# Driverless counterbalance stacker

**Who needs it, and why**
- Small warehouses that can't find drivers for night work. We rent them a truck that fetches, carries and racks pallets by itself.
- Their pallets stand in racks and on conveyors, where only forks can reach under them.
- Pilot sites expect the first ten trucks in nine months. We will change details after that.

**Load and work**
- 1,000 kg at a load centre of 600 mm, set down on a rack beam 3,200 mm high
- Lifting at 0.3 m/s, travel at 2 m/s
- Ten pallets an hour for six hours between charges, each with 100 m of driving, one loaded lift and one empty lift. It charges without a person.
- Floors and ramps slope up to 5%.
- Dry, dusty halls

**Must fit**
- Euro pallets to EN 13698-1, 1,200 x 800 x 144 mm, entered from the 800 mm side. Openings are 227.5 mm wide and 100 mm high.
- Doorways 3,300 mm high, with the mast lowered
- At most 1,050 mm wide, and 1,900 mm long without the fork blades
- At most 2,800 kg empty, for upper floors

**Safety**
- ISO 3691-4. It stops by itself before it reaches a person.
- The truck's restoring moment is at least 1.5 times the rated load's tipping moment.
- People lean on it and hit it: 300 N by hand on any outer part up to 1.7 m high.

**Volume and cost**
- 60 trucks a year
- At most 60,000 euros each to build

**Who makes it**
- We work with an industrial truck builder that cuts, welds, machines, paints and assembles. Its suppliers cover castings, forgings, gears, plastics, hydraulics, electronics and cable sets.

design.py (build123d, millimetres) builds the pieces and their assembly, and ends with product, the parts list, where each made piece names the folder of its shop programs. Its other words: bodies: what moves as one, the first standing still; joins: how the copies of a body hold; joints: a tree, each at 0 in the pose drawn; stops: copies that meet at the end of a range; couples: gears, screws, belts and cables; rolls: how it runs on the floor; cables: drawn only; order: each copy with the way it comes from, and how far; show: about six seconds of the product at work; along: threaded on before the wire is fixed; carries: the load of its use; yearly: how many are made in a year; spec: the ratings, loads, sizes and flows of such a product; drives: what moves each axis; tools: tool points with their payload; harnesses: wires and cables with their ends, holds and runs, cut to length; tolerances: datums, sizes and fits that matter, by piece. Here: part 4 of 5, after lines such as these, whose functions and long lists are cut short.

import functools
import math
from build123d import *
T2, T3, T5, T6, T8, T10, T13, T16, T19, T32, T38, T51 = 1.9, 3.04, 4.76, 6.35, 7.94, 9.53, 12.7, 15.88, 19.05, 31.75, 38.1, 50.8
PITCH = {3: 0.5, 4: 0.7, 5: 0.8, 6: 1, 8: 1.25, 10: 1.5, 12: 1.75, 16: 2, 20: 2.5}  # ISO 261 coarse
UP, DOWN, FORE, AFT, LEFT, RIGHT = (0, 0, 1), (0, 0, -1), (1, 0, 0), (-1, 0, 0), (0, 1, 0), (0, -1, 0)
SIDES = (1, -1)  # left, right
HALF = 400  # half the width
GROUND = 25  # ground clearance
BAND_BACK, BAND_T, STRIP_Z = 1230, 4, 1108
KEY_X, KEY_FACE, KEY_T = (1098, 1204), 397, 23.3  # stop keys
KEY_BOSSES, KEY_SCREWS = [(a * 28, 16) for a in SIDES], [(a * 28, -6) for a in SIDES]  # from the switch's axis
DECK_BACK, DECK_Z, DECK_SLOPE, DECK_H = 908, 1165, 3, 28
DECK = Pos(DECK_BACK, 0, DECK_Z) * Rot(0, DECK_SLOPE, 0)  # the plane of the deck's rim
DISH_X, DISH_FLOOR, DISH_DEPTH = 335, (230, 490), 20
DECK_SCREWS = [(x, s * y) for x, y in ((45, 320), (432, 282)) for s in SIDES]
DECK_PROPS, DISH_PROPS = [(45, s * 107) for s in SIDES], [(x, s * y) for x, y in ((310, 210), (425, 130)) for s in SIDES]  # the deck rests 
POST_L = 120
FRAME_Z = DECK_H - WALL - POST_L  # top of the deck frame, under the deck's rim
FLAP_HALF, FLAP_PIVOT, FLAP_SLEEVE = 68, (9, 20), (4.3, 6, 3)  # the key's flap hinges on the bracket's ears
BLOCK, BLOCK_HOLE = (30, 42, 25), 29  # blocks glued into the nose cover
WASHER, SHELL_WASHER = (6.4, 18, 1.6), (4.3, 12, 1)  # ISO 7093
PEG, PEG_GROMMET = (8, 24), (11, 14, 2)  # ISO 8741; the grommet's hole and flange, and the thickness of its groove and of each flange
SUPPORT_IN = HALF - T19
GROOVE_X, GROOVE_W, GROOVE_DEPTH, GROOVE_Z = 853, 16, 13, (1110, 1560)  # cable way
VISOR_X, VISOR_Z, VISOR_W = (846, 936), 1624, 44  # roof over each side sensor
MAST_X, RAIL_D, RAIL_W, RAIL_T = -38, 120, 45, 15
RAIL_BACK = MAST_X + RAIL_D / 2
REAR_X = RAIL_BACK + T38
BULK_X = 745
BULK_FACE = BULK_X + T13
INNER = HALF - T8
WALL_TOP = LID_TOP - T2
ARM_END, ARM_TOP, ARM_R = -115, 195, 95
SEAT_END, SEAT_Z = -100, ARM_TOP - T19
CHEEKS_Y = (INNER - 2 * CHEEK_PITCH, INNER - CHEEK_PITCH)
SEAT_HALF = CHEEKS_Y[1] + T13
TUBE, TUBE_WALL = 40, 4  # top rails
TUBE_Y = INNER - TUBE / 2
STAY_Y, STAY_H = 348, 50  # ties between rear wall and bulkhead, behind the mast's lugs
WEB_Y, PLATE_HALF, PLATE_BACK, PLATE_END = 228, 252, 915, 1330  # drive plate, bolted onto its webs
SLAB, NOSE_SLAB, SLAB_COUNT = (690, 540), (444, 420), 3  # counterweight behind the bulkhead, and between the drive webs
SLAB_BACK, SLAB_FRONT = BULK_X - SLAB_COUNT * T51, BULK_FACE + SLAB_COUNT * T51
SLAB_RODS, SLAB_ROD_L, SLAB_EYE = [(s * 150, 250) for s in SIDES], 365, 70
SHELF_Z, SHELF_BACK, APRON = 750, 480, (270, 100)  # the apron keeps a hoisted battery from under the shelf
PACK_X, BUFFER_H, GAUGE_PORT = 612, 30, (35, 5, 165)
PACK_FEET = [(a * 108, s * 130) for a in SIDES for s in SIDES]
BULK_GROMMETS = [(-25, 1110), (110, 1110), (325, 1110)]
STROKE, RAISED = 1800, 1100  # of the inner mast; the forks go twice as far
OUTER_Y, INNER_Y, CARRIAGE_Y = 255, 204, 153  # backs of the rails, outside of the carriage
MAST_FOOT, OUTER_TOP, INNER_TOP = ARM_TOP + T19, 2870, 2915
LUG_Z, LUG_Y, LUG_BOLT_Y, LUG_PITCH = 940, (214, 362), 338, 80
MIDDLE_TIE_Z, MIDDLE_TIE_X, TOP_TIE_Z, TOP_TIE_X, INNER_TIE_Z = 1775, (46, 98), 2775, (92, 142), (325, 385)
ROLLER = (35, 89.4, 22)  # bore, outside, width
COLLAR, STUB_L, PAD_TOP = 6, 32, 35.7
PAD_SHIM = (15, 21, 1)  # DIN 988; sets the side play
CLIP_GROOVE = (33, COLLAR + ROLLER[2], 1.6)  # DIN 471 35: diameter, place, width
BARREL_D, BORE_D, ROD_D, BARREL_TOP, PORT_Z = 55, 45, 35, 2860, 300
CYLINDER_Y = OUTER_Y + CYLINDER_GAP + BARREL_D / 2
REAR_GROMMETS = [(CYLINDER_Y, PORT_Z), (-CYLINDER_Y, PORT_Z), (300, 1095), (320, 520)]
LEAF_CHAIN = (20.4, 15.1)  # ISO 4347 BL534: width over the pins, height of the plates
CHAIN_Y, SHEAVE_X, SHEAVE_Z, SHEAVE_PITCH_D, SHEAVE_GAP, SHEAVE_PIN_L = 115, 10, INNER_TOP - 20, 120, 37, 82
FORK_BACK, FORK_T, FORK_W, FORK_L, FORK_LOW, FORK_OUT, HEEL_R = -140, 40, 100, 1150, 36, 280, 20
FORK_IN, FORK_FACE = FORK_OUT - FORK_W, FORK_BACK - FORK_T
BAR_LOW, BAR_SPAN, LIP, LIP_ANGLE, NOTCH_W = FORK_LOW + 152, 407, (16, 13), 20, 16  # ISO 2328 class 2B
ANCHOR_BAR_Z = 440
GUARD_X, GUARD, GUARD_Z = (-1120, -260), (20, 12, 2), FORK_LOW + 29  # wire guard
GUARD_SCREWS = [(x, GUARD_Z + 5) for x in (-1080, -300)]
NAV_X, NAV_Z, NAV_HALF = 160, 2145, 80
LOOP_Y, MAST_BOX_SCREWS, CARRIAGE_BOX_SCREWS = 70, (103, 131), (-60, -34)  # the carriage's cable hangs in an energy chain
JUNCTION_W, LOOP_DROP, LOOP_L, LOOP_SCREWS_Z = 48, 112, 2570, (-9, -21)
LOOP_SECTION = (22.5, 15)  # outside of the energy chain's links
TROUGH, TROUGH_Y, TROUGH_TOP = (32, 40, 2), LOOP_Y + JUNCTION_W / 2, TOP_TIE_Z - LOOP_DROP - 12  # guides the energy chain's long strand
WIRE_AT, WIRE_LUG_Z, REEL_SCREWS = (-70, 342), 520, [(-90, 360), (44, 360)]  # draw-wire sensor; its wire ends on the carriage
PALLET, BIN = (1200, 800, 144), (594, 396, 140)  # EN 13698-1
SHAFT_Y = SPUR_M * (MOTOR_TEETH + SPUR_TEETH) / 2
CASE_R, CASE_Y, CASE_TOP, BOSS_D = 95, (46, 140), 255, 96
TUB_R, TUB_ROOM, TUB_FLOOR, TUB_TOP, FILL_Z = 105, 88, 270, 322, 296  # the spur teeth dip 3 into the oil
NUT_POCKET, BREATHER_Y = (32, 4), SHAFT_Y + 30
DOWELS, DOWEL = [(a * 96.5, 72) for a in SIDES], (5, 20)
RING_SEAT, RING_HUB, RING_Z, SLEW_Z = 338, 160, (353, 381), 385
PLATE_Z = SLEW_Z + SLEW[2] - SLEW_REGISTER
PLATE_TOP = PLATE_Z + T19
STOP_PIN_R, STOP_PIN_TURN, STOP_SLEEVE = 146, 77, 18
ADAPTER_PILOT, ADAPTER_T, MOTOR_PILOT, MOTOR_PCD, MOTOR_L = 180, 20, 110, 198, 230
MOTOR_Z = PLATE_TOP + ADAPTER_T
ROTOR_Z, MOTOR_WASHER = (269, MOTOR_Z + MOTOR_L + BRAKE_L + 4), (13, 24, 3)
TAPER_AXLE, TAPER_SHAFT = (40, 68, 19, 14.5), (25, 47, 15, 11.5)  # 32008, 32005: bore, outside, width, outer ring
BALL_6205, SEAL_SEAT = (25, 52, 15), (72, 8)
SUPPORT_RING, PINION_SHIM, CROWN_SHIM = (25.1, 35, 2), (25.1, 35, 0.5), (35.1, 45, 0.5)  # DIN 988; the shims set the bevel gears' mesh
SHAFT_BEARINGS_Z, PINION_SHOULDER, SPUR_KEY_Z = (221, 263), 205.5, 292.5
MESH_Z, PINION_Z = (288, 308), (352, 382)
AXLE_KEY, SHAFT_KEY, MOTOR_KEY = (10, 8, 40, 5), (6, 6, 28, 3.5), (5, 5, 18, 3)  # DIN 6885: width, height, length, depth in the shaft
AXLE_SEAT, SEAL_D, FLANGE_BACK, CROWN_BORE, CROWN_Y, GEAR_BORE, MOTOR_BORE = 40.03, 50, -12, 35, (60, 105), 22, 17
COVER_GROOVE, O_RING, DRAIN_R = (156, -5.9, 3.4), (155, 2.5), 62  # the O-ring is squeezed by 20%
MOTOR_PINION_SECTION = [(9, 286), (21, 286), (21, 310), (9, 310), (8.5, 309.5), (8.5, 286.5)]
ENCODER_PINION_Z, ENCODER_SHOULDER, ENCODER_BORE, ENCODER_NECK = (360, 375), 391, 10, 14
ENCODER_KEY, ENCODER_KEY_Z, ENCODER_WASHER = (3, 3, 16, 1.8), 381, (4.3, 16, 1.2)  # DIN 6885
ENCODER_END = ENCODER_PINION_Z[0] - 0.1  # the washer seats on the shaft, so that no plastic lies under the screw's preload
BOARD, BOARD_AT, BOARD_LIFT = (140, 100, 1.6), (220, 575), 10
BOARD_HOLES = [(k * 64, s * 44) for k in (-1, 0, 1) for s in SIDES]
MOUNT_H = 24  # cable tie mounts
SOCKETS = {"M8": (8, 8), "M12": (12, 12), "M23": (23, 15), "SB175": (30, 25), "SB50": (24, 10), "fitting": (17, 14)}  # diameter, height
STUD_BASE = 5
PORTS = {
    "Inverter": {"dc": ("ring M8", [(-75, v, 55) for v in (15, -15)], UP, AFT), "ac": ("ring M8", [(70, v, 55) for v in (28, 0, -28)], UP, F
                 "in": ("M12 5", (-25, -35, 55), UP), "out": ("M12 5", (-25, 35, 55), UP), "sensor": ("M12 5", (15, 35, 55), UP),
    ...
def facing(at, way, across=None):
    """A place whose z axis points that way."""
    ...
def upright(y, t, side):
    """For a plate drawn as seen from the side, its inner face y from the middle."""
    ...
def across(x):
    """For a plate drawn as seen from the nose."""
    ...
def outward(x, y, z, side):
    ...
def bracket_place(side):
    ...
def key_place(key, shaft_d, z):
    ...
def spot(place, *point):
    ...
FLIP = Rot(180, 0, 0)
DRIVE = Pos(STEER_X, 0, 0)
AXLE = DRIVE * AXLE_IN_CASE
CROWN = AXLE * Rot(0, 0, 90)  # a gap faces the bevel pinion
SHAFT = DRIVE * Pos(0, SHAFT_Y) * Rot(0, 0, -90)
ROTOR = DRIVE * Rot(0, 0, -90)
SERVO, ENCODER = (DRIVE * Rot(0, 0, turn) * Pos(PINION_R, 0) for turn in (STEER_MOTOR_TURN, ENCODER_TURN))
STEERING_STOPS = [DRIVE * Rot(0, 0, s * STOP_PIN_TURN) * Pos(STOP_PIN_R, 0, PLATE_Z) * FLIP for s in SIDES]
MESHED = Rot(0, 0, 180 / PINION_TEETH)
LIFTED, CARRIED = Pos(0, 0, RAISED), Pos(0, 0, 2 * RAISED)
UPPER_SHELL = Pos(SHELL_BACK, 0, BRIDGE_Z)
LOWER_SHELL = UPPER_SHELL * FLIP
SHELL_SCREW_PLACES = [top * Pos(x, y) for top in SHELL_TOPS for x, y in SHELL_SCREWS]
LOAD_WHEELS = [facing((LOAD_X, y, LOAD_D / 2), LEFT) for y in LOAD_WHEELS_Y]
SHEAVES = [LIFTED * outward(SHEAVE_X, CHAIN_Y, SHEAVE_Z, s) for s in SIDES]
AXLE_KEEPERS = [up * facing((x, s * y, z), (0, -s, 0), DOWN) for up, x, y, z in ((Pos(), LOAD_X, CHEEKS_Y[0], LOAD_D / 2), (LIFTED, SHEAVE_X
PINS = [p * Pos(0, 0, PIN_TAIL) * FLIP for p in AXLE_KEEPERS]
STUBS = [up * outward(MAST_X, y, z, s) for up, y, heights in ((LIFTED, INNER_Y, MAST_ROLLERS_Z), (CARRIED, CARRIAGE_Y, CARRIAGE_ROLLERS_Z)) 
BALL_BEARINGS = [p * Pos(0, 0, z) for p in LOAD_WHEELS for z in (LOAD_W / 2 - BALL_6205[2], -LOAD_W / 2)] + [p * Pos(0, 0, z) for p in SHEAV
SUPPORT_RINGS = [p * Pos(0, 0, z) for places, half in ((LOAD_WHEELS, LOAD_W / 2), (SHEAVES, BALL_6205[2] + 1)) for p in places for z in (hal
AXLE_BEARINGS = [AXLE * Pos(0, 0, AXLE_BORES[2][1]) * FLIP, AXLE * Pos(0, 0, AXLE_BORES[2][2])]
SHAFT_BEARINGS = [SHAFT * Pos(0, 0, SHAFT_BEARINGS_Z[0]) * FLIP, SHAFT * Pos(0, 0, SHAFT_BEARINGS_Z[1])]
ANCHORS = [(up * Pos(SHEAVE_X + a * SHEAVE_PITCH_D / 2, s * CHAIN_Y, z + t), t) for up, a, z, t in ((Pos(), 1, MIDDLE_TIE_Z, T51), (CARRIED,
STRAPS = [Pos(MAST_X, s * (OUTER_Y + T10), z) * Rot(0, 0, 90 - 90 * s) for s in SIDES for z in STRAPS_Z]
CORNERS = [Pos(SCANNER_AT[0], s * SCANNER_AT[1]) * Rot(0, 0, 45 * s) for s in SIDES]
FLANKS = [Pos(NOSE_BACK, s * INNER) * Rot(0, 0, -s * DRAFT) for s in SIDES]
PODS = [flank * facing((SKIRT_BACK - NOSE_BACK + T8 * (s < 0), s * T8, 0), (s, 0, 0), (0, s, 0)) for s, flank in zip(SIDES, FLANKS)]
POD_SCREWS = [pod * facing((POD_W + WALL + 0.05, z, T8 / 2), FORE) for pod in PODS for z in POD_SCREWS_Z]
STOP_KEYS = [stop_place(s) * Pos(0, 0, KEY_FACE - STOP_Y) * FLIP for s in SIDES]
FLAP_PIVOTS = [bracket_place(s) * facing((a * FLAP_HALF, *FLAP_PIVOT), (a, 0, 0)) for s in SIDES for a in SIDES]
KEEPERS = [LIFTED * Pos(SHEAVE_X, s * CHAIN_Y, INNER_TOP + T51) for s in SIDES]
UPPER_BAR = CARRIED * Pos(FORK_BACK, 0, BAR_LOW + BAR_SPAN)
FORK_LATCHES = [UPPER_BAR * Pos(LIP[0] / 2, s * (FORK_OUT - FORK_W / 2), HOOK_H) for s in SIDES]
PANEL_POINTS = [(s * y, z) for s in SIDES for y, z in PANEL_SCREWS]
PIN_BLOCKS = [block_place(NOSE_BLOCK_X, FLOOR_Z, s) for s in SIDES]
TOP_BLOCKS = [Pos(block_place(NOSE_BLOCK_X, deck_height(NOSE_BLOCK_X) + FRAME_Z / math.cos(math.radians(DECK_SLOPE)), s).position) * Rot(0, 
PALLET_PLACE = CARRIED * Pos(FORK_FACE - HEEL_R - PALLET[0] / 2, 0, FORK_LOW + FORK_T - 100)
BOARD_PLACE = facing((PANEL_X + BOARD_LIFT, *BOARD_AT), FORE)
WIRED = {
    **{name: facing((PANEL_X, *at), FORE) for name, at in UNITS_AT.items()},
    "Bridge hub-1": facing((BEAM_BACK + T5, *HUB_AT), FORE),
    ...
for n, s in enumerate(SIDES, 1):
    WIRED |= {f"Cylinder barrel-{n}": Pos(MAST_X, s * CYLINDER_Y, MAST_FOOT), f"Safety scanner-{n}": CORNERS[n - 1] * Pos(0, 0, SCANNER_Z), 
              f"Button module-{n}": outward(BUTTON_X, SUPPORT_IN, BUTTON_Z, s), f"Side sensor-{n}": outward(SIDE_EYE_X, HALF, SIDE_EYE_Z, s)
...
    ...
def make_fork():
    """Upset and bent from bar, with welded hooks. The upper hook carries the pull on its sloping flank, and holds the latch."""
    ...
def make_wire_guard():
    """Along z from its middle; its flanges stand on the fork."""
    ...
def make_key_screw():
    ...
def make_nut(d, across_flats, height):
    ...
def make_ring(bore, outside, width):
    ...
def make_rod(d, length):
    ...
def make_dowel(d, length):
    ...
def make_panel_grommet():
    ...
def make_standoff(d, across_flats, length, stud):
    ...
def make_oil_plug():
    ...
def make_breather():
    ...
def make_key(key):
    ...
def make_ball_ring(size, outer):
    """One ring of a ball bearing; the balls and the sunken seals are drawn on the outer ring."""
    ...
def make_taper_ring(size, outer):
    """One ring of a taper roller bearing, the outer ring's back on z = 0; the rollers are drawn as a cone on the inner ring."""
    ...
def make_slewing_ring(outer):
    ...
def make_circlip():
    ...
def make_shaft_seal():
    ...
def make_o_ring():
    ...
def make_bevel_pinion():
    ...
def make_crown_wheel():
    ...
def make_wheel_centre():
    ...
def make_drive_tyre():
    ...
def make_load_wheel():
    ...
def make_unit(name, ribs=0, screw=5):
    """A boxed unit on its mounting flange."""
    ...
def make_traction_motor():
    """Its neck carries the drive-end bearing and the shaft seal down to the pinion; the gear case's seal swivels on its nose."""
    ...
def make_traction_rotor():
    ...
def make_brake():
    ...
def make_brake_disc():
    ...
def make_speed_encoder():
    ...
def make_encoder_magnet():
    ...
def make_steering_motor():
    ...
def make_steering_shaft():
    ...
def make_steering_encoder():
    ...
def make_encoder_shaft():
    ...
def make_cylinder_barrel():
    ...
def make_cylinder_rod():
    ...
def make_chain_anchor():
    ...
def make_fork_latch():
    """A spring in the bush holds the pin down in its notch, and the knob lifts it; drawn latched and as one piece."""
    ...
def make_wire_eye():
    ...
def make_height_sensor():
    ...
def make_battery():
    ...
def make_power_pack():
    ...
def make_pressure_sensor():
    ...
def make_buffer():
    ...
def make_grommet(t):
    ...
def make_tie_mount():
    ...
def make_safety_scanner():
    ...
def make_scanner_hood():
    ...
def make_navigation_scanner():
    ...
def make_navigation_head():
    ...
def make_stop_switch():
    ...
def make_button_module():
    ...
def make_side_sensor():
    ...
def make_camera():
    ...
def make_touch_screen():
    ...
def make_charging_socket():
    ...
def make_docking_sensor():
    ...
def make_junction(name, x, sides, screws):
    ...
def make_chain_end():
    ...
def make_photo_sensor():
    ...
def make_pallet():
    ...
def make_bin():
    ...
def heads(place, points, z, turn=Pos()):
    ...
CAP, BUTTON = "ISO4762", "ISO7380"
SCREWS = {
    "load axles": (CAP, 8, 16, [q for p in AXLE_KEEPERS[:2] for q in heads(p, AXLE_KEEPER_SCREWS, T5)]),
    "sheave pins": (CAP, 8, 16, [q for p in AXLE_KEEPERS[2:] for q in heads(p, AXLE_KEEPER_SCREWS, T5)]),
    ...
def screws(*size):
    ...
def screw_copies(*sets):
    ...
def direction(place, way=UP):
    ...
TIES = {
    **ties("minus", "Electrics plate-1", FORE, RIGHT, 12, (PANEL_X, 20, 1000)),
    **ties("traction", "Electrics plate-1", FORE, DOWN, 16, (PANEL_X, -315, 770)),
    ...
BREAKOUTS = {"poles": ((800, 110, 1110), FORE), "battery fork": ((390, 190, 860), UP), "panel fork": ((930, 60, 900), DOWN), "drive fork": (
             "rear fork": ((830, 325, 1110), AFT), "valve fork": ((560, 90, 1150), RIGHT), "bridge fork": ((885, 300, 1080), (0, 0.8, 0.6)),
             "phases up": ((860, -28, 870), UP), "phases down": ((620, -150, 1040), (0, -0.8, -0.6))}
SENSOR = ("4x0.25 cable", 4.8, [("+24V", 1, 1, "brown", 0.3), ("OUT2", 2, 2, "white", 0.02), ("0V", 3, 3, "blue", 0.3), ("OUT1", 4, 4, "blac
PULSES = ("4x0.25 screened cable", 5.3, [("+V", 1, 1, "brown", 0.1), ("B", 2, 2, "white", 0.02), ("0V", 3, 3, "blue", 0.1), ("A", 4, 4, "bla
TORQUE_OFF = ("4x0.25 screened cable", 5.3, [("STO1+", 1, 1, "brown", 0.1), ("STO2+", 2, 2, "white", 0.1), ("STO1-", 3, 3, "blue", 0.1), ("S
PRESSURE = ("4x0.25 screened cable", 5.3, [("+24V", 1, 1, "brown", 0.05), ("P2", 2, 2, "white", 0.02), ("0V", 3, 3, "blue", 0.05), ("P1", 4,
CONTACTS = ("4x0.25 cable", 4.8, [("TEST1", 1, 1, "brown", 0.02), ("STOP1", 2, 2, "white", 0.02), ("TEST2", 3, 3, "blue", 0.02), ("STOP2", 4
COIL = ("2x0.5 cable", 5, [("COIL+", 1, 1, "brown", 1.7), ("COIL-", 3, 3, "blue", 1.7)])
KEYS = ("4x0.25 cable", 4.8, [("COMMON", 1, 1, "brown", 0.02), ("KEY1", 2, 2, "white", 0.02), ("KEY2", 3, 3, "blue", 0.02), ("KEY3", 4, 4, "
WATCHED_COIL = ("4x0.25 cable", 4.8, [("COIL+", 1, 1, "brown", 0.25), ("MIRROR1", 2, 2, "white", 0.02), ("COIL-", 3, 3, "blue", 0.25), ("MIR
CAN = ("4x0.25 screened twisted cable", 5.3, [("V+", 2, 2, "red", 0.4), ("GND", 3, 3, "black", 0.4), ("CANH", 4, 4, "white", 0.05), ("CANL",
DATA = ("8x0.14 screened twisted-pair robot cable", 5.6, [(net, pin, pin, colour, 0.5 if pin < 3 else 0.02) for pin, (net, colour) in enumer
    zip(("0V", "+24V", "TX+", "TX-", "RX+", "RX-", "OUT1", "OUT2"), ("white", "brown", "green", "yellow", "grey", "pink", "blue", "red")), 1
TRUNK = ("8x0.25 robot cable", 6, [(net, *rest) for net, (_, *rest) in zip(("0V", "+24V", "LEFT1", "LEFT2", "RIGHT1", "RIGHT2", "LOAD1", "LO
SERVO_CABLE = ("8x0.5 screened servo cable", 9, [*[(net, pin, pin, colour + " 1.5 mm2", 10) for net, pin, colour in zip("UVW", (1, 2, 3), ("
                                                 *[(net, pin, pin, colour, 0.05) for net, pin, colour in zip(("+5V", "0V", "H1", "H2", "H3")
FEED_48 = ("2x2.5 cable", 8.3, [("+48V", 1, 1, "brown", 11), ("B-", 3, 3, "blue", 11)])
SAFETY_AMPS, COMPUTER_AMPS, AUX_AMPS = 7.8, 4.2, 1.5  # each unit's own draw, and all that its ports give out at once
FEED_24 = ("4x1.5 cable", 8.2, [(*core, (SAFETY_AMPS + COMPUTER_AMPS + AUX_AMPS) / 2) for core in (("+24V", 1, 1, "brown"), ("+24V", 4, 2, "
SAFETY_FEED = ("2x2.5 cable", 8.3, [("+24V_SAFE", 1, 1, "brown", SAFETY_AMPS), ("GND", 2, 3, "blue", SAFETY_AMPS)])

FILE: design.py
COMPUTER_FEED = ("2x1.0 cable", 6.2, [("+24V_PC", 1, 1, "brown", COMPUTER_AMPS), ("GND", 2, 3, "blue", COMPUTER_AMPS)])
BOARD_CAN = ("3x0.25 screened twisted cable", 5, [(net, pin - 2, *rest) for net, pin, *rest in CAN[2][1:]])
VALVE = ("2x0.34 cable", 4.6, [("+24V_AUX", 1, 1, "brown", 0.8), ("VALVE", 2, 3, "blue", 0.8)])
LIGHT = ("4x0.25 cable", 4.8, [("+24V_AUX", 1, 1, "black", 0.6), ("RED", 2, 2, "red", 0.2), ("GREEN", 3, 3, "green", 0.2), ("BLUE", 4, 4, "blue", 0.2)])
HOSE = ("hydraulic hose DN8, EN 857 1SC, 215 bar", 14, [])
STRIP_LEAD = (1476.5, 0, STRIP_Z + 7)


def eye_lead(name):
    """Each of the carriage's sensors has two cores of the trunk to itself."""
    return *SENSOR[:2], [(net.replace("OUT", name.upper()), *rest) for net, *rest in SENSOR[2]]


def mount(tie):
    return f"Tie mount-{list(TIES).index(tie) + 1}"


def along(name, first=1, last=99):
    """A stretch of a run over a row of ties, with a little slack between them."""
    row = [tie for tie in TIES if tie[:-2] == name][first - 1:last]
    return [row[0], *[stop for a, b in zip(row, row[1:]) for stop in (round((TIES[a][0].position - TIES[b][0].position).length) + 1, b)]]

def wire_end(name):
    """An end named "copy / port", followed by the stud's number on a row of studs."""
    copy, port = name.split(" / ")
    if copy == "Supply board-1":
        return {"board": copy, "ref": port, "keyed": "numbered sleeve"}
    if copy == "Light strip-1":
        return {"on": copy, "by": "lead", "at": STRIP_LEAD, "out": AFT}
    place, (plug, at, way, *leave) = WIRED[copy], PORTS[copy[:-2]][port.rstrip(" 123")]
    if leave:
        return {"on": copy, "by": plug, "at": spot(place, *(Vector(at[int(port[-1]) - 1]) + Vector(way) * STUD_BASE)), "out": direction(place, leave[0]), "row": direction(place, way)}
    end = {"on": copy, "by": plug, "at": spot(place, *(Vector(at) + Vector(way) * SOCKETS[plug.split()[0]][1])), "out": direction(place, way), "keyed": "numbered sleeve"}
    return {**end, "exit": UP} if copy == "Safety scanner-3" else end


def harness(name, runs, *links, after=f"Tie mount-{len(TIES)}"):
    """links: (cable kind, from, to), or for a single wire (net, from, to, size and colour, amps)."""
    stops = list(dict.fromkeys(stop for run in runs for stop in (run["via"] if isinstance(run, dict) else run) if isinstance(stop, str)))
    holds = {tie: {"tie": mount(tie), "at": spot(place, 0, 0, MOUNT_H + d / 2 + 0.3), "along": direction(place, FORE)} for tie, (place, _, d) in TIES.items() if tie in stops}
    holds |= {end: {"tie": end, "at": spot(place, 0, 0, -LOOP_DROP), "along": DOWN} for end, place in zip(("Chain end-1", "Chain end-2"), LOOP_ENDS) if end in stops}
    holds |= {fork: {"at": at, "along": along} for fork, (at, along) in BREAKOUTS.items() if fork in stops}
    cables = [{"kind": kind, "d": d, "from": a, "to": b, **({"cores": [[net, str(i), str(j), *rest] for net, i, j, *rest in cores]} if cores else {})} for (kind, d, cores), a, b in (k for k in links if len(k) == 3)]
    return {"name": name, "after": after, "ends": {stop: wire_end(stop) for stop in stops if stop not in holds}, "holds": holds, "runs": runs, "cables": cables, "wires": [list(k) for k in links if len(k) > 3]}


def cordset(name, kind, *run, **when):
    return harness(name, [list(run)], (kind, run[0], run[-1]), **when)


def heavy(name, net, size, amps, *run):
    return harness(name, [list(run)], (net, run[0], run[-1], size, amps))


def fork_lead(n, name, *start):
    """From the carriage's junction box down the fork's shank and through the wire guard."""
    side, ends = SIDES[n - 1], (f"Carriage junction-1 / {name}", f"Photo sensor-{n} / out")
    y, z = side * (FORK_IN - 4.5), 2 * RAISED + GUARD_Z - 3
    way = [(FORK_BACK - FORK_T / 2, y, z), (GUARD_X[0], y, z)]
    return harness(f"{name.title()} fork tip", [[ends[0], *start, *along(f"{name} fork")], {"via": [f"{name} fork 2", 1094, *way, ends[1]], "dressed": True}], (eye_lead(name), *ends))


SAFETY, PC, HUB, PCB = "Safety controller-1 / ", "Computer-1 / ", "Bridge hub-1 / ", "Supply board-1 / "
HARNESSES = [
    # 48 V; the amps are at least the r.m.s. over a work cycle, in which the pump draws up to 132 A for 12 s, twice in 6 minutes
    harness("Battery leads", [["Battery-1 / main", 670, (420, 70, 1000), (560, 100, 1085), (750, 105, 1105), "poles"], ["poles", 190, (845, 85, 1050), "Contactor-1 / in 1"],
                              ["poles", 235, (850, 125, 1070), (820, 90, 1012), "minus 1", 119, "Fuse box-1 / minus 1"]],
            ("B+", "Battery-1 / main.1", "Contactor-1 / in 1", "50 mm2 flex red", 105), ("B-", "Battery-1 / main.2", "Fuse box-1 / minus 1", "50 mm2 flex black", 105), after="Battery-1"),
    heavy("Contactor link", "+48V", "50 mm2 flex red", 105, "Contactor-1 / out 1", 115, "Fuse box-1 / plus 1"),
    harness("Traction supply", [["Fuse box-1 / traction 1", 250, (810, -305, 920), "traction 1", 230, (810, -305, 630), "Inverter-1 / dc 1"], ["Fuse box-1 / traction 2", 290, (810, -325, 930), "traction 1"],
                                ["traction 1", 275, (810, -325, 615), "Inverter-1 / dc 2"]],
            ("+48V", "Fuse box-1 / traction 1", "Inverter-1 / dc 1", "35 mm2 flex red", 70), ("B-", "Fuse box-1 / traction 2", "Inverter-1 / dc 2", "35 mm2 flex black", 70)),
    heavy("Pump plus", "+48V", "50 mm2 flex red", 85, "Fuse box-1 / pump 1", 185, (835, -290, 842), "Inverter-2 / dc 1"),
    heavy("Pump minus", "B-", "50 mm2 flex black", 85, "Fuse box-1 / pump 2", 270, (845, -315, 840), "Inverter-2 / dc 2"),
    heavy("Traction phase U", "U", "25 mm2 flex brown", 70, "Inverter-1 / ac 1", 360, (880, -35, 603), (1060, -100, 602), "Traction motor-1 / ac 1"),
    heavy("Traction phase V", "V", "25 mm2 flex black", 70, "Inverter-1 / ac 2", 360, (880, -35, 575), (1060, -100, 574), "Traction motor-1 / ac 2"),
    heavy("Traction phase W", "W", "25 mm2 flex grey", 70, "Inverter-1 / ac 3", 360, (880, -35, 547), (1060, -100, 546), "Traction motor-1 / ac 3"),
    harness("Pump phases", [{"via": ["phases up", 535, (855, -25, 1060), (750, -25, 1110), "phases down"], "cover": "braid"},
                            ["Inverter-2 / ac 1", 110, "phases up"], ["Inverter-2 / ac 2", 140, "phases up"], ["Inverter-2 / ac 3", 170, "phases up"],
                            ["phases down", 128, "Power pack-1 / ac 1"], ["phases down", 121, "Power pack-1 / ac 2"], ["phases down", 123, "Power pack-1 / ac 3"]],
            *[(net, f"Inverter-2 / ac {n}", f"Power pack-1 / ac {n}", "35 mm2 flex " + colour, 85) for n, net, colour in zip((1, 2, 3), "UVW", ("brown", "black", "grey"))]),
    cordset("Steering supply", FEED_48, "Fuse box-1 / steering", 455, (940, -120, 870), (930, 20, 660), "Steering controller-1 / dc"),
    cordset("Steering motor cable", SERVO_CABLE, "Steering controller-1 / motor", 595, (980, 45, 545), (1045, 70, 620), (1100, 130, 760), (1050, 125, 830), "Steering motor-1 / in"),
    harness("Charging leads", [["Charging socket-1 / out", 380, (1445, 150, 420), (1380, 180, 480), *along("charge plate"), 370, (890, 320, 490), *along("charge wall"), 895,
                                (810, 345, 1050), (750, 315, 1092), (520, 280, 1068), (340, 200, 920), "Battery-1 / charge"]],
            ("CHARGE+", "Charging socket-1 / out.1", "Battery-1 / charge.1", "10 mm2 flex red", 40), ("CHARGE-", "Charging socket-1 / out.2", "Battery-1 / charge.2", "10 mm2 flex black", 40), after="Battery-1"),
    harness("Battery auxiliaries", [["Battery-1 / aux", 120, "battery fork", 895, (480, 170, 1070), (750, 120, 1128), (870, 90, 1100), (900, 70, 1020), "panel fork", 155, "Converter-1 / in"], ["Battery-1 / can", 125, "battery fork"],
                                    ["panel fork", 355, (960, -30, 810), (930, -170, 800), "Inverter-2 / out"]],
            (FEED_48, "Battery-1 / aux", "Converter-1 / in"), (CAN, "Inverter-2 / out", "Battery-1 / can"), after="Battery-1"),
    # 24 V and bus
    cordset("Board feed", FEED_24, "Converter-1 / out", 250, (910, 110, 680), (860, 170, 620), PCB + "J1"),
    cordset("Computer feed", COMPUTER_FEED, PCB + "J2", 245, (890, 225, 625), (925, 205, 680), PC + "dc"),
    cordset("Safety feed", SAFETY_FEED, PCB + "J3", 440, (900, 190, 630), (950, 182, 720), (930, 185, 860), SAFETY + "dc"),
    cordset("Board bus", BOARD_CAN, PCB + "J4", 260, (890, 260, 625), (930, 245, 680), PC + "board"),
    cordset("Drive bus 1", CAN, PC + "drives", 220, (935, 125, 665), "Steering controller-1 / in"),
    cordset("Drive bus 2", CAN, "Steering controller-1 / out", 365, (920, 10, 560), (935, -40, 505), (930, -160, 525), "Inverter-1 / in"),
    cordset("Drive bus 3", CAN, "Inverter-1 / out", 190, (930, -185, 670), "Inverter-2 / in"),
    cordset("Motor sensor", PULSES, "Traction motor-1 / sensor", 225, (950, -70, 640), "Inverter-1 / sensor"),
    cordset("Safety link", DATA, PC + "link", 190, (930, 210, 830), SAFETY + "link"),
    cordset("Contactor coil", WATCHED_COIL, SAFETY + "coil", 110, (905, 94, 894), "Contactor-1 / coil"),
    cordset("Pump torque off", TORQUE_OFF, SAFETY + "drives off", 385, (915, 100, 880), (905, 0, 835), (915, -110, 790), "Inverter-2 / off in"),
    cordset("Traction torque off", TORQUE_OFF, "Inverter-2 / off out", 220, (930, -158, 655), "Inverter-1 / off in"),
    cordset("Steering torque off", TORQUE_OFF, SAFETY + "steering off", 430, (915, 130, 830), (925, 45, 690), (920, 28, 600), "Steering controller-1 / off in"),
    cordset("Lift pressure", PRESSURE, SAFETY + "pressure", 520, (905, 120, 1020), (870, 135, 1105), (750, 128, 1118), (660, 60, 1120), "Pressure sensor-1 / out"),
    cordset("Screen cable", DATA, PC + "screen", 555, (1040, 150, 860), (1070, 90, 1060), "Touch screen-1 / out"),
    cordset("Light cable", LIGHT, PCB + "J5", 955, (900, 200, 535), (1120, 200, 700), (1230, 30, 1040), "light 1", 145, "Light strip-1 / lead", after="@nose"),
    cordset("Left stop", CONTACTS, SAFETY + "left stop", 120, "left stop 1", 290, (1080, 170, 1080), (1150, 200, 1118), "Stop switch-1 / out", after="@stop 2"),
    # Sensors
    harness("Drive sensors", [[SAFETY + "brake", 165, (960, 200, 925), "drive fork", 125, "motor fork", 195, (980, 10, 790), "Brake-1 / coil"], [SAFETY + "speed", 185, (970, 220, 930), "drive fork"], [SAFETY + "angle", 205, (975, 240, 930), "drive fork"],
                              ["motor fork", 175, (1010, 0, 810), "Speed encoder-1 / out"], ["motor fork", 440, (995, -90, 780), "Steering encoder-1 / out"]],
            (COIL, SAFETY + "brake", "Brake-1 / coil"), (PULSES, SAFETY + "speed", "Speed encoder-1 / out"), (CAN, SAFETY + "angle", "Steering encoder-1 / out")),
    harness("Left nose", [["Safety scanner-1 / out", 410, (1290, 295, 230), (1278, 275, 400), (1225, 272, 438), "left slab 1", 245, (1020, 330, 435), *along("left wall"), 230, (950, 320, 870), SAFETY + "left scanner"],
                          ["Docking sensor-1 / out", 465, (1445, 262, 420), (1380, 265, 470), (1260, 270, 450), "left slab 1"], ["left wall 3", 245, (955, 290, 865), SAFETY + "dock"]],
            (DATA, SAFETY + "left scanner", "Safety scanner-1 / out"), (SENSOR, SAFETY + "dock", "Docking sensor-1 / out")),
    harness("Right nose", [["Safety scanner-2 / out", 410, (1290, -295, 230), (1278, -275, 400), (1225, -272, 436), "right slab 1", 255, (1010, -330, 435), *along("right wall"), 280, (950, -310, 1010), *along("cross"), 220,
                            (940, 125, 970), SAFETY + "right scanner"], ["Stop switch-2 / out", 330, (1130, -210, 1100), (1040, -235, 1045), (970, -225, 1032), "cross 1"], ["cross 3", 190, (930, 125, 1000), SAFETY + "right stop"],
                           ["Button module-2 / out", 170, (833, -250, 1585), (833, -230, 1545), "power 1", 770, (845, -350, 1512), *[(GROOVE_X, -387, z) for z in range(1470, 1180, -70)], (860, -365, 1135), (885, -300, 1070), (935, -225, 1030), "cross 1"],
                           ["cross 3", 400, (960, 75, 1000), (975, 50, 930), (950, 30, 790), "Converter-1 / remote"]],
            (DATA, SAFETY + "right scanner", "Safety scanner-2 / out"), (CONTACTS, SAFETY + "right stop", "Stop switch-2 / out"), (KEYS, "Converter-1 / remote", "Button module-2 / out")),
    harness("Rear", [[PCB + "J6", 185, (840, 290, 545), "lowering 1", 285, (850, 340, 730), "rear wall 1", 275, (895, 340, 1050), "rear fork"],
                     {"via": ["rear fork", 200, (750, 328, 1115), *along("rail")], "cover": "ties"},
                     ["rail 4", 325, (70, 300, 1095), (15, 287, 1150), *along("mast"), 276, (70, 275, 2720), (117, 220, 2755), "Mast junction-1 / in"],
                     [PC + "navigation", 185, (925, 320, 790), "rear wall 1"], [PC + "carriage", 240, (935, 325, 750), "rear wall 1"],
                     [SAFETY + "valve", 240, (910, 250, 1010), (880, 315, 1095), "rear fork"], [SAFETY + "rear scanner", 220, (912, 300, 1015), (885, 322, 1090), "rear fork"], [SAFETY + "height", 280, (925, 315, 980), (890, 328, 1085), "rear fork"],
                     ["rail 1", 350, (560, 300, 1135), "valve fork", 140, "Power pack-1 / lower"], ["valve fork", 210, (570, -20, 1135), "Power pack-1 / hold"],
                     ["rail 4", 355, (130, 340, 1020), *along("down"), 315, (115, 330, 580), (68, 325, 525), (20, 350, 470), "Height sensor-1 / out"],
                     ["rail 4", 530, (140, 300, 1060), (110, 80, 1010), *along("scanner"), 140, "Safety scanner-3 / out"],
                     ["mast 6", 335, (70, 275, 2165), (170, 200, 2170), "Navigation scanner-1 / out"]],
            (VALVE, PCB + "J6", "Power pack-1 / lower"), (COIL, SAFETY + "valve", "Power pack-1 / hold"), (DATA, SAFETY + "rear scanner", "Safety scanner-3 / out"), (CAN, SAFETY + "height", "Height sensor-1 / out"),
            (DATA, PC + "navigation", "Navigation scanner-1 / out"), (TRUNK, PC + "carriage", "Mast junction-1 / in")),
    harness("Bridge", [[SAFETY + "bridge", 180, (912, 225, 1010), "bridge fork", 618, (860, 365, 1135), *[(GROOVE_X, 387, z) for z in range(1190, 1480, 70)], (845, 350, 1515), *along("beam"), 245, (900, -40, 1515), "Camera-1 / out"],
                       [PC + "camera", 440, (985, 255, 850), (960, 255, 1010), "bridge fork"], ["beam 2", 315, (900, -60, 1505), (945, -120, 1530), HUB + "up"]],
            (DATA, SAFETY + "bridge", HUB + "up"), (DATA, PC + "camera", "Camera-1 / out")),
    cordset("Left buttons", KEYS, "Button module-1 / out", 225, "keys 1", 260, (900, -10, 1565), (930, -70, 1560), HUB + "keys"),
    cordset("Left side sensor", SENSOR, "Side sensor-1 / out", 260, (860, 240, 1620), "eye 1", 315, (900, -40, 1625), (940, -115, 1605), HUB + "left eye"),
    cordset("Right side sensor", SENSOR, "Side sensor-2 / out", 208, (880, -280, 1565), (925, -230, 1556), HUB + "right eye"),
    cordset("Rear stop", CONTACTS, "Stop switch-3 / out", 360, (960, 120, 1588), (955, -55, 1587), HUB + "stop"),
    harness("Carriage loop", [["Mast junction-1 / loop", 30, "Chain end-1"], {"via": ["Chain end-1", LOOP_L, "Chain end-2"], "chain": True}, ["Chain end-2", 30, "Carriage junction-1 / loop"]],
            (TRUNK, "Mast junction-1 / loop", "Carriage junction-1 / loop")),
    fork_lead(1, "left", 290, (-155, -10, 2620), (-160, 120, 2595)),
    fork_lead(2, "right", 155, (-155, -120, 2605)),
    cordset("Load sensor", eye_lead("load"), "Carriage junction-1 / load", 195, (-160, -85, 2585), "load eye 1", 130, "Photo sensor-3 / out"),
    # Oil
    *[cordset(f"{name.title()} hose", HOSE, f"Power pack-1 / {name}", length, (500, s * 190, 908), (468, s * 283, 925), *along(f"{name} stay"), 310, (150, s * 298, 875), *along(f"{name} hose"), 352,
              (138, s * 282, 410), (70, s * CYLINDER_Y, PORT_Z + 12), f"Cylinder barrel-{n} / oil") for n, name, s, length in ((1, "left", 1, 364), (2, "right", -1, 325))],
]


if __name__ == "__main__":
    def copies_of(piece, places):
        return [place * piece for place in places]

    def wired(name, piece):
        return [place * piece for copy, place in sorted(WIRED.items()) if copy[:-2] == name]

    assembly = Compound(children=[
        Pos(0, 0, GROUND) * make_floor_plate(),  # Floor plate-1
        across(REAR_X) * make_rear_wall(),  # Rear wall-1
        across(BULK_X) * make_bulkhead(),  # Bulkhead-1
        *copies_of(make_arm_plate(), [upright(INNER, T13, s) for s in SIDES]),  # Arm plate
        *copies_of(make_side_plate(), [upright(INNER, T8, s) for s in SIDES]),  # Side plate
        *copies_of(make_keeper_cheek(), [upright(CHEEKS_Y[0], T13, s) for s in SIDES]),  # Keeper cheek
        *copies_of(make_wheel_cheek(), [upright(CHEEKS_Y[1], T13, s) for s in SIDES]),  # Wheel cheek
        *copies_of(make_arm_hood(), [upright(SEAT_HALF, INNER - SEAT_HALF, s) for s in SIDES]),  # Arm hood
        Pos(0, 0, SEAT_Z) * make_mast_seat(),  # Mast seat-1
        *copies_of(make_top_rail(), [Pos(0, s * TUBE_Y, WALL_TOP - TUBE / 2) for s in SIDES]),  # Top rail
        *copies_of(make_side_stay(), [upright(STAY_Y, T13, s) for s in SIDES]),  # Side stay
        *copies_of(make_drive_web(), [upright(WEB_Y, T19, s) for s in SIDES]),  # Drive web
        Pos(0, 0, PLATE_Z) * make_drive_plate(),  # Drive plate-1
        Pos(0, 0, SHELF_Z) * make_pump_shelf(),  # Pump shelf-1
        across(SHELF_BACK) * make_shelf_apron(),  # Shelf apron-1
        *copies_of(make_bridge_gusset(), [upright(SUPPORT_IN - T10, T10, s) for s in SIDES]),  # Bridge gusset
        DECK * Pos(0, 0, FRAME_Z - T6) * make_deck_frame(),  # Deck frame-1
        *copies_of(make_counterweight(), [across(BULK_X - (k + 1) * T51) for k in range(SLAB_COUNT)]),  # Counterweight
        *copies_of(make_nose_weight(), [across(BULK_FACE + k * T51) for k in range(SLAB_COUNT)]),  # Nose weight
        *copies_of(make_side_weight(), [upright(WEB_Y + T19 + k * T51, T51, s) for s in SIDES for k in (0, 1)]),  # Side weight
        *copies_of(make_rod(20, SLAB_ROD_L), heads(across(SLAB_FRONT), SLAB_RODS, 24)),  # Tie rod
        *copies_of(make_nut(20, 30, 18), heads(across(SLAB_FRONT), SLAB_RODS, 0) + heads(across(SLAB_BACK), SLAB_RODS, 0, FLIP)),  # Nut M20
        *copies_of(make_load_axle(), PINS[:2]),  # Load axle
        *copies_of(make_axle_keeper(), AXLE_KEEPERS),  # Axle keeper
        *copies_of(make_load_wheel(), LOAD_WHEELS),  # Load wheel
        *copies_of(make_wheel_spacer(), LOAD_WHEELS),  # Wheel spacer
        *copies_of(make_ball_ring(BALL_6205, False), BALL_BEARINGS),  # Bearing 6205 inner ring
        *copies_of(make_ball_ring(BALL_6205, True), BALL_BEARINGS),  # Bearing 6205 outer ring
        *copies_of(make_ring(*SUPPORT_RING), SUPPORT_RINGS),  # Support washer

        DRIVE * make_lower_case(),  # Lower case-1
        DRIVE * make_upper_case(),  # Upper case-1
        *copies_of(make_dowel(*DOWEL), heads(DRIVE, DOWELS, TUB_TOP - DOWEL[1] / 2)),  # Dowel
        DRIVE * make_case_lid(),  # Case lid-1
        AXLE * Pos(0, 0, CASE_Y[1]) * make_case_cover(),  # Case cover-1
        AXLE * Pos(0, 0, CASE_Y[1] + COVER_GROOVE[1] + COVER_GROOVE[2] / 2) * make_o_ring(),  # O-ring-1
        *copies_of(make_oil_plug(), [AXLE * Pos(0, DRAIN_R, CASE_Y[1] + 8), DRIVE * facing((TUB_R, SHAFT_Y / 2, FILL_Z), FORE)]),  # Oil plug
        *copies_of(make_shaft_seal(), [AXLE * Pos(0, 0, -SEAL_SEAT[1]), DRIVE * Pos(0, 0, RING_SEAT) * FLIP]),  # Shaft seal
        DRIVE * Pos(0, BREATHER_Y, TUB_TOP + T19) * make_breather(),  # Breather-1
        *copies_of(make_taper_ring(TAPER_AXLE, True), AXLE_BEARINGS),  # Axle bearing cup
        *copies_of(make_taper_ring(TAPER_AXLE, False), AXLE_BEARINGS),  # Axle bearing cone
        CROWN * make_drive_axle(),  # Drive axle-1
        CROWN * make_axle_spacer(),  # Axle spacer-1
        CROWN * Pos(0, 0, CROWN_Y[0]) * make_ring(*CROWN_SHIM),  # Crown shim-1
        *copies_of(make_key(AXLE_KEY), [CROWN * Rot(0, 0, turn) * key_place(AXLE_KEY, CROWN_BORE, sum(CROWN_Y) / 2) for turn in (0, 180)]),  # Axle key
        CROWN * make_crown_wheel(),  # Crown wheel-1
        CROWN * Pos(0, 0, CROWN_Y[1]) * make_axle_washer(),  # Axle washer-1
        CROWN * make_wheel_centre(),  # Wheel centre-1
        CROWN * make_drive_tyre(),  # Drive tyre-1
        SHAFT * make_bearing_cage(),  # Bearing cage-1
        *copies_of(make_taper_ring(TAPER_SHAFT, True), SHAFT_BEARINGS),  # Shaft bearing cup
        *copies_of(make_taper_ring(TAPER_SHAFT, False), SHAFT_BEARINGS),  # Shaft bearing cone
        SHAFT * make_bevel_pinion(),  # Bevel pinion-1
        SHAFT * Pos(0, 0, PINION_SHOULDER) * make_ring(*PINION_SHIM),  # Pinion shim-1
        SHAFT * make_shaft_spacer(),  # Shaft spacer-1
        SHAFT * make_spur_wheel(),  # Spur wheel-1
        SHAFT * Pos(0, 0, MESH_Z[1]) * make_nut(20, 30, 10),  # Shaft nut-1
        *copies_of(make_key(SHAFT_KEY), [SHAFT * key_place(SHAFT_KEY, GEAR_BORE, SPUR_KEY_Z), ROTOR * key_place(SHAFT_KEY, 20, MOTOR_Z + MOTOR_L + 20), SERVO * MESHED * key_place(SHAFT_KEY, GEAR_BORE, sum(PINION_Z) / 2)]),  # Shaft key
        DRIVE * make_ring_gear(),  # Ring gear-1
        DRIVE * Pos(0, 0, SLEW_Z) * make_slewing_ring(False),  # Steering bearing inner ring-1
        DRIVE * Pos(0, 0, SLEW_Z) * make_slewing_ring(True),  # Steering bearing outer ring-1
        *copies_of(make_ring(10.5, 30, STOP_SLEEVE), STEERING_STOPS),  # Stop sleeve
        DRIVE * Pos(0, 0, PLATE_TOP) * make_adapter_ring(),  # Adapter ring-1
        *wired("Traction motor", make_traction_motor()),  # Traction motor
        ROTOR * make_traction_rotor(),  # Traction rotor-1
        ROTOR * key_place(MOTOR_KEY, MOTOR_BORE, sum(MESH_Z) / 2) * make_key(MOTOR_KEY),  # Motor key-1
        ROTOR * make_motor_pinion(),  # Motor pinion-1
        ROTOR * Pos(0, 0, MOTOR_PINION_SECTION[0][1]) * FLIP * make_ring(*MOTOR_WASHER),  # Motor washer-1
        ROTOR * Pos(0, 0, MOTOR_PINION_SECTION[0][1] - MOTOR_WASHER[2]) * FLIP * make_nut(12, 18, 10.8),  # Pinion nut-1
        *wired("Brake", make_brake()),  # Brake
        ROTOR * Pos(0, 0, MOTOR_Z + MOTOR_L) * make_brake_disc(),  # Brake disc-1
        *wired("Speed encoder", make_speed_encoder()),  # Speed encoder
        ROTOR * Pos(0, 0, ROTOR_Z[1]) * make_encoder_magnet(),  # Encoder magnet-1
        *wired("Steering motor", make_steering_motor()),  # Steering motor
        SERVO * MESHED * make_steering_shaft(),  # Steering shaft-1
        SERVO * MESHED * make_steering_pinion(),  # Steering pinion-1
        SERVO * Pos(0, 0, PINION_Z[0]) * FLIP * make_ring(8.4, 30, 2.5),  # Pinion washer-1
        *wired("Steering encoder", make_steering_encoder()),  # Steering encoder
        ENCODER * MESHED * make_encoder_shaft(),  # Encoder shaft-1
        ENCODER * MESHED * make_encoder_pinion(),  # Encoder pinion-1
        ENCODER * MESHED * key_place(ENCODER_KEY, ENCODER_BORE, ENCODER_KEY_Z) * make_key(ENCODER_KEY),  # Encoder key-1
        ENCODER * Pos(0, 0, ENCODER_END) * FLIP * make_ring(*ENCODER_WASHER),  # Encoder washer-1

        Pos(0, 0, ARM_TOP) * make_mast_foot(),  # Mast foot-1
        *copies_of(make_outer_rail(), [Pos(MAST_X, s * OUTER_Y) * Rot(0, 0, 90 + 90 * s) for s in SIDES]),  # Outer rail
        *copies_of(make_mast_lug(), [facing((RAIL_BACK, 0, LUG_Z), FORE, (0, s, 0)) for s in SIDES]),  # Mast lug
        Pos(0, 0, MIDDLE_TIE_Z) * make_middle_tie(),  # Middle tie-1
        Pos(0, 0, TOP_TIE_Z) * make_top_tie(),  # Top tie-1
        *wired("Cylinder barrel", make_cylinder_barrel()),  # Cylinder barrel
        *copies_of(make_cylinder_rod(), [LIFTED * Pos(MAST_X, s * CYLINDER_Y, INNER_TOP) for s in SIDES]),  # Cylinder rod
        *copies_of(make_cylinder_pad(), [upright(OUTER_Y, T10, s) for s in SIDES]),  # Cylinder pad
        *copies_of(make_cylinder_strap(), STRAPS),  # Cylinder strap
        *copies_of(make_inner_rail(), [LIFTED * Pos(MAST_X, s * INNER_Y) * Rot(0, 0, 90 + 90 * s) for s in SIDES]),  # Inner rail
        LIFTED * across(RAIL_BACK) * make_inner_tie(),  # Inner tie-1
        LIFTED * Pos(0, 0, INNER_TOP) * make_head_plate(),  # Head plate-1
        *copies_of(make_sheave_lug(), [LIFTED * Pos(SHEAVE_X, 0, SHEAVE_Z) * upright(CHAIN_Y + SHEAVE_GAP / 2, T16, s) for s in SIDES]),  # Sheave lug
        *copies_of(make_keeper_lug(), [LIFTED * Pos(SHEAVE_X, 0, SHEAVE_Z) * upright(CHAIN_Y - SHEAVE_GAP / 2 - T16, T16, s) for s in SIDES]),  # Keeper lug
        *copies_of(make_sheave(), SHEAVES),  # Sheave
        *copies_of(make_chain_keeper(), KEEPERS),  # Chain keeper
        *copies_of(make_sheave_pin(), PINS[2:]),  # Sheave pin
        *copies_of(make_roller_stub(), STUBS),  # Roller stub
        *copies_of(make_guide_pad(), STUBS),  # Guide pad
        *copies_of(make_ring(*PAD_SHIM), [p * Pos(0, 0, STUB_L) for p in STUBS]),  # Pad shim
        *copies_of(make_ball_ring(ROLLER, False), [p * Pos(0, 0, COLLAR) for p in STUBS]),  # Mast roller inner ring
        *copies_of(make_ball_ring(ROLLER, True), [p * Pos(0, 0, COLLAR) for p in STUBS]),  # Mast roller
        *copies_of(make_circlip(), [p * Pos(0, 0, CLIP_GROOVE[1]) for p in STUBS]),  # Circlip
        *copies_of(make_chain_anchor(), [p for p, _ in ANCHORS]),  # Chain anchor
        *copies_of(make_nut(16, 24, 14.8), [q for p, t in ANCHORS for q in (p, p * Pos(0, 0, -t) * FLIP)]),  # Nut M16
        *copies_of(make_carriage_plate(), [CARRIED * upright(CARRIAGE_Y - T19, T19, s) for s in SIDES]),  # Carriage plate
        UPPER_BAR * make_fork_bar(),  # Fork bar-1
        CARRIED * Pos(FORK_BACK, 0, BAR_LOW) * FLIP * make_lower_fork_bar(),  # Lower fork bar-1
        CARRIED * Pos(0, 0, ANCHOR_BAR_Z) * make_anchor_bar(),  # Anchor bar-1
        *copies_of(make_fork(), [CARRIED * upright(FORK_IN, FORK_W, s) for s in SIDES]),  # Fork
        *copies_of(make_fork_latch(), FORK_LATCHES),  # Fork latch
        CARRIED * across(FORK_BACK - T13) * make_sensor_tab(),  # Sensor tab-1

        CARRIED * Pos(*WIRE_AT, WIRE_LUG_Z) * make_wire_lug(),  # Wire lug-1
        *copies_of(make_wire_guard(), [CARRIED * facing((sum(GUARD_X) / 2, s * (FORK_IN - GUARD[1]), GUARD_Z), (-s, 0, 0), UP) for s in SIDES]),  # Wire guard
        *copies_of(make_ring(3.2, 5, GUARD[1] - GUARD[2]), [CARRIED * outward(x, -FORK_IN, z, -s) for s in SIDES for x, z in GUARD_SCREWS]),  # Guard sleeve
        *wired("Photo sensor", make_photo_sensor()),  # Photo sensor
        *wired("Carriage junction", make_junction("Carriage junction", (-70, 14), [-1], CARRIAGE_BOX_SCREWS)),  # Carriage junction
        *wired("Mast junction", make_junction("Mast junction", (-14, 140), SIDES, MAST_BOX_SCREWS)),  # Mast junction
        *copies_of(make_chain_end(), LOOP_ENDS),  # Chain end
        Pos(0, TROUGH_Y) * Rot(0, 0, 180) * make_chain_trough(),  # Chain trough-1
        Pos(0, 0, MAST_FOOT) * make_trough_foot(),  # Trough foot-1
        upright(TROUGH_Y, T3, 1) * make_trough_strap(),  # Trough strap-1
        *wired("Height sensor", make_height_sensor()),  # Height sensor
        CARRIED * Pos(*WIRE_AT, WIRE_LUG_Z) * make_wire_eye(),  # Wire end-1
        Pos() * make_navigation_bracket(),  # Navigation bracket-1
        Pos(NAV_X, 0, NAV_Z - T5) * make_navigation_shelf(),  # Navigation shelf-1
        *wired("Navigation scanner", make_navigation_scanner()),  # Navigation scanner
        *wired("Navigation scanner", make_navigation_head()),  # Navigation head

        *wired("Battery", make_battery()),  # Battery
        *wired("Power pack", make_power_pack()),  # Power pack
        *wired("Pressure sensor", make_pressure_sensor()),  # Pressure sensor
        *copies_of(make_buffer(), heads(WIRED["Power pack-1"], PACK_FEET, -BUFFER_H)),  # Rubber buffer
        across(BULK_FACE) * make_electrics_plate(),  # Electrics plate-1
        *wired("Inverter", make_unit("Inverter", 13)),  # Inverter
        *wired("Fuse box", make_unit("Fuse box")),  # Fuse box
        *wired("Contactor", make_unit("Contactor")),  # Contactor
        *wired("Steering controller", make_unit("Steering controller", 5)),  # Steering controller
        *wired("Converter", make_unit("Converter", 4)),  # Converter
        *wired("Safety controller", make_unit("Safety controller")),  # Safety controller
        *wired("Computer", make_unit("Computer", 13)),  # Computer
        BOARD_PLACE * make_supply_board(),  # Supply board-1
        *copies_of(make_standoff(3, 5.5, BOARD_LIFT, 6), heads(BOARD_PLACE, BOARD_HOLES, -BOARD_LIFT)),  # Board standoff
        *copies_of(make_grommet(T13), heads(across(BULK_X), BULK_GROMMETS, 0)),  # Bulkhead grommet
        *copies_of(make_grommet(T16), heads(across(REAR_X), REAR_GROMMETS, 0)),  # Rear grommet
        *copies_of(make_tie_mount(), [place for place, *_ in TIES.values()]),  # Tie mount
        *copies_of(make_scanner_bracket(), CORNERS),  # Scanner bracket
        *wired("Safety scanner", make_safety_scanner()),  # Safety scanner
        *wired("Safety scanner", make_scanner_hood()),  # Scanner hood
        Pos() * make_gear_guard(),  # Gear guard-1
        Pos() * make_socket_hanger(),  # Socket hanger-1
        *wired("Charging socket", make_charging_socket()),  # Charging socket
        *wired("Docking sensor", make_docking_sensor()),  # Docking sensor

        facing((0, SUPPORT_IN, 0), RIGHT) * make_left_support(),  # Left support-1
        facing((0, -SUPPORT_IN, 0), RIGHT) * make_right_support(),  # Right support-1
        *copies_of(make_groove_cover(), [upright(SUPPORT_IN - T2, T2, s) for s in SIDES]),  # Groove cover
        Pos() * make_bridge_beam(),  # Bridge beam-1
        UPPER_SHELL * make_upper_shell(),  # Upper shell-1
        LOWER_SHELL * make_lower_shell(),  # Lower shell-1
        *copies_of(make_ring(*SHELL_WASHER), SHELL_SCREW_PLACES + POD_SCREWS),  # Shell washer
        Pos() * make_camera_bracket(),  # Camera bracket-1
        *wired("Camera", make_camera()),  # Camera
        *wired("Bridge hub", make_unit("Bridge hub", screw=4)),  # Bridge hub
        *wired("Button module", make_button_module()),  # Button module
        *wired("Side sensor", make_side_sensor()),  # Side sensor
        *copies_of(make_sensor_visor(), [Pos(sum(VISOR_X) / 2, s * HALF, VISOR_Z) * Rot(0, 0, 90 - 90 * s) for s in SIDES]),  # Sensor visor

        Pos() * make_left_panel(),  # Left panel-1
        Pos() * make_right_panel(),  # Right panel-1
        *copies_of(make_dowel(*PEG), heads(across(BULK_FACE), PANEL_POINTS, 0, FLIP)),  # Panel peg
        *copies_of(make_panel_grommet(), heads(across(BULK_X), PANEL_POINTS, -PEG_GROMMET[2])),  # Panel grommet
        Pos() * make_lid(),  # Lid-1
        Pos(0, 0, WALL_TOP) * make_bay_cover(),  # Bay cover-1
        Pos() * make_skirt(),  # Skirt-1
        *copies_of(make_skirt_side(), [flank * upright(0, T8, s) for s, flank in zip(SIDES, FLANKS)]),  # Skirt side
        *copies_of(make_lower_pod_plate(), PODS),  # Lower pod plate
        *copies_of(make_upper_pod_plate(), PODS),  # Upper pod plate
        Pos() * make_nose_cover(),  # Nose cover-1
        *copies_of(make_cover_block(), PIN_BLOCKS + TOP_BLOCKS),  # Cover block
        *copies_of(make_ring(*WASHER), [p * Pos(0, -BLOCK_HOLE, BLOCK[2]) for p in TOP_BLOCKS] + heads(DECK, DECK_SCREWS, DECK_H)),  # Cover washer
        *copies_of(make_grip_liner(), [upright(INNER - T3, T3, s) for s in SIDES]),  # Grip liner
        Pos() * make_light_band(),  # Light band-1
        Pos() * make_light_strip(),  # Light strip-1
        *copies_of(make_stop_bracket(), [bracket_place(s) for s in SIDES]),  # Stop bracket
        *wired("Stop switch", make_stop_switch()),  # Stop switch
        *copies_of(make_nut(22, 27, 6), [WIRED[f"Stop switch-{n}"] * FLIP * Pos(0, 0, t) for n, t in enumerate((T3, T3, T5), 1)]),  # Switch nut
        *copies_of(make_stop_flap(), [bracket_place(s) for s in SIDES]),  # Stop flap
        *copies_of(make_ring(*FLAP_SLEEVE), FLAP_PIVOTS),  # Flap sleeve
        STOP_KEYS[0] * make_left_stop_key(),  # Left stop key-1
        STOP_KEYS[1] * make_right_stop_key(),  # Right stop key-1
        *copies_of(make_key_screw(), [q for p in STOP_KEYS for q in heads(p, KEY_SCREWS, KEY_T + T2)]),  # Key screw
        *copies_of(make_standoff(6, 10, POST_L, 8), heads(DECK, DECK_SCREWS + DECK_PROPS, FRAME_Z)),  # Deck post
        *copies_of(make_standoff(6, 10, POST_L - DISH_DEPTH, 8), heads(DECK, DISH_PROPS, FRAME_Z)),  # Dish post
        DECK * make_deck(),  # Deck-1
        *wired("Touch screen", make_touch_screen()),  # Touch screen

        PALLET_PLACE * make_pallet(),  # Pallet-1
        *copies_of(make_bin(), heads(PALLET_PLACE, [(a * PALLET[0] / 4, s * PALLET[1] / 4) for a in SIDES for s in SIDES], PALLET[2])),  # Bin

        *screws(BUTTON, 4, 8),  # Button screw M4x8
        *screws(BUTTON, 4, 10),  # Button screw M4x10
        *screws(BUTTON, 4, 12),  # Button screw M4x12
        *screws(BUTTON, 5, 10),  # Button screw M5x10
        *screws(BUTTON, 6, 10),  # Button screw M6x10
        *screws(BUTTON, 6, 12),  # Button screw M6x12
        *screws(BUTTON, 6, 20),  # Button screw M6x20
        *screws(BUTTON, 6, 25),  # Button screw M6x25
        *screws(BUTTON, 8, 16),  # Button screw M8x16
        *screws(CAP, 3, 6),  # Cap screw M3x6
        *screws(CAP, 3, 20),  # Cap screw M3x20
        *screws(CAP, 4, 10),  # Cap screw M4x10
        *screws(CAP, 4, 12),  # Cap screw M4x12
        *screws(CAP, 4, 40),  # Cap screw M4x40
        *screws(CAP, 5, 12),  # Cap screw M5x12
        *screws(CAP, 5, 16),  # Cap screw M5x16
        *screws(CAP, 5, 25),  # Cap screw M5x25
        *screws(CAP, 6, 12),  # Cap screw M6x12
        *screws(CAP, 6, 16),  # Cap screw M6x16
        *screws(CAP, 6, 20),  # Cap screw M6x20
        *screws(CAP, 6, 35),  # Cap screw M6x35
        *screws(CAP, 6, 80),  # Cap screw M6x80
        *screws(CAP, 8, 16),  # Cap screw M8x16
        *screws(CAP, 8, 20),  # Cap screw M8x20
        *screws(CAP, 8, 25),  # Cap screw M8x25
        *screws(CAP, 8, 80),  # Cap screw M8x80
        *screws(CAP, 10, 20),  # Cap screw M10x20
        *screws(CAP, 10, 35),  # Cap screw M10x35
        *screws(CAP, 10, 40),  # Cap screw M10x40
        *screws(CAP, 10, 50),  # Cap screw M10x50
        *screws(CAP, 12, 25),  # Cap screw M12x25
        *screws(CAP, 12, 70),  # Cap screw M12x70
        *screws(CAP, 12, 120),  # Cap screw M12x120
        *screws(CAP, 16, 35),  # Cap screw M16x35
        *screws(CAP, 16, 55),  # Cap screw M16x55
    ])


# ---- Product

def each(name, last, first=1):
    return [f"{name}-{n}" for n in range(first, last + 1)]


def one(*names):
    return [f"{name}-1" for name in names]


def made(material, finish, *names):
    return {name: {"folder": name.lower().replace(" ", "_"), "material": material, "finish": finish} for name in names}


def bought(title, material, finish, grams, **more):
    return {"bought": title, "material": material, "finish": finish, "grams": grams, **more}


def threads(d, points, depth, way=UP, male=False, pitch=None):
    return [{"male": male, "d": d, "pitch": pitch or PITCH[d], "from": list(p), "to": list(Vector(p) + Vector(way) * depth)} for p in points]


def put(copies, way, travel):
    return {"put": [copies] if isinstance(copies, str) else copies, "from": list(way), "travel": travel}


def lead_in(copies, *path):
    return {"put": [copies] if isinstance(copies, str) else copies, "path": [list(move) for move in path]}


def group(name, first, *steps):
    return {"group": name, "steps": [{"put": [first] if isinstance(first, str) else first}, *steps]}


def fasten(*sets, only=slice(None), then=()):
    """The steps that drive these sets of screws, one for each direction. then: the rest of their way out."""
    steps = []
    for key in sets:
        ways = {}
        for copy, place in list(zip(screw_copies(key), SCREWS[key][3]))[only]:
            ways.setdefault(tuple(direction(place)), []).append(copy)
        steps += [lead_in(copies, Vector(way) * (SCREWS[key][2] + 3), *then) for way, copies in ways.items()]
    return steps


def join(how, first, *others):
    return [[first, other, how] for other in others]


def pairs(how, firsts, seconds):
    return [[a, b, how] for a, b in zip(firsts, seconds)]


def twice(names):
    return [name for name in names for _ in SIDES]


def hinge(name, on, place, **more):
    return {"name": name, "type": "hinge", "on": on, "moves": more.pop("moves", name), "at": list(place.position), "axis": direction(place), **more}


def bearing(n):
    return [f"Bearing 6205 {part} ring-{n}" for part in ("inner", "outer")]


def stubs(first):
    return [put(each("Roller stub", first + 1 + k, first + k), way, 20) for k, way in ((0, LEFT), (2, RIGHT))]


def rollers(first):
    return [put([f"{name}-{n}" for name in names], direction(STUBS[n - 1]), 35) for n in range(first, first + 4) for names in (("Mast roller inner ring", "Mast roller"), ("Circlip", "Pad shim"), ("Guide pad",))]


def anchors(first):
    return [step for n in (first, first + 1) for step in (group(f"anchor {n}", f"Chain anchor-{n}", put(f"Nut M16-{2 * n - 1}", DOWN, 95)), put(f"@anchor {n}", UP, 80), put(f"Nut M16-{2 * n}", DOWN, 50))]


def chain(y):
    """One half of a leaf chain BL534 (48.9 kN), from the middle tie over the sheave to the carriage; its links aren't drawn."""
    r, z = SHEAVE_PITCH_D / 2, SHEAVE_Z + RAISED
    over = [["inner mast", [SHEAVE_X + r * math.cos(a), y, z + r * math.sin(a)], [-math.sin(a), 0, math.cos(a)]] for a in (k * math.pi / 4 for k in range(5))]
    return {"d": LEAF_CHAIN[1], "finish": "blackened steel", "through": [["chassis", [SHEAVE_X + r, y, MIDDLE_TIE_Z + T51 + 62], UP], *over, ["carriage", [SHEAVE_X - r, y, ANCHOR_BAR_Z + T32 + 2 * RAISED + 62], DOWN]]}


def energy_chain(x):
    """One side of it. It hangs between its end brackets, and its bend keeps level with the inner mast; drawn round and without links."""
    fixed, moving = (end.position.Z - LOOP_DROP for end in LOOP_ENDS)
    z = (fixed + moving + math.pi * LOOP_Y - LOOP_L) / 2
    bend = [["inner mast", [x, LOOP_Y * math.cos(a), z - LOOP_Y * math.sin(a)], [0, -math.sin(a), -math.cos(a)]] for a in (k * math.pi / 4 for k in range(5))]
    return {"d": LOOP_SECTION[1], "finish": "black plastic", "through": [["chassis", [x, LOOP_Y, fixed], DOWN], *bend, ["carriage", [x, -LOOP_Y, moving], UP]]}


def hang_panel(n, name):
    """It is pushed onto its pegs with its rear edge held out, and swung shut."""
    side = SIDES[n - 1]
    swing = {"at": [BULK_X, side * INNER, ARM_TOP], "axis": [0, 0, -side], "angle": 3.5}
    return [group(f"panel {n}", name, put(each("Panel grommet", 3 * n, 3 * n - 2), AFT, 10)), {**lead_in(f"@panel {n}", (-15, 0, 0), (0, side * 60, 0)), "turn": swing}]


S355, S235, DC01, IRON, BEARING_STEEL = "structural steel S355", "mild steel S235", "steel DC01", "ductile iron", "bearing steel 100Cr6"
WHITE, GREY, BLACK = "#f1f1f3 paint", "#565a62 paint", "#1d1e21 paint"
MOTOR = "three-phase traction motor 48 V 3 kW, 15 N m at 1900 rpm, to 3100 rpm, with sensor bearing, bearing neck and shaft seal"
BRAKE = "spring-applied traction brake 32 N m, coil 24 V 40 W, keyed hub, hand release, M8 socket"
GEAR_MOTOR = "brushless servo motor 48 V 500 W with planetary gearbox 40:1"
ANGLE_ENCODER = "absolute multi-turn safety encoder 58 mm, 24 V, CANopen Safety, terminated, with adapter flange and keyed, end-tapped shaft"
BEVEL_SET = "lapped bevel gear set 9:43, module 3.5, case-hardened"
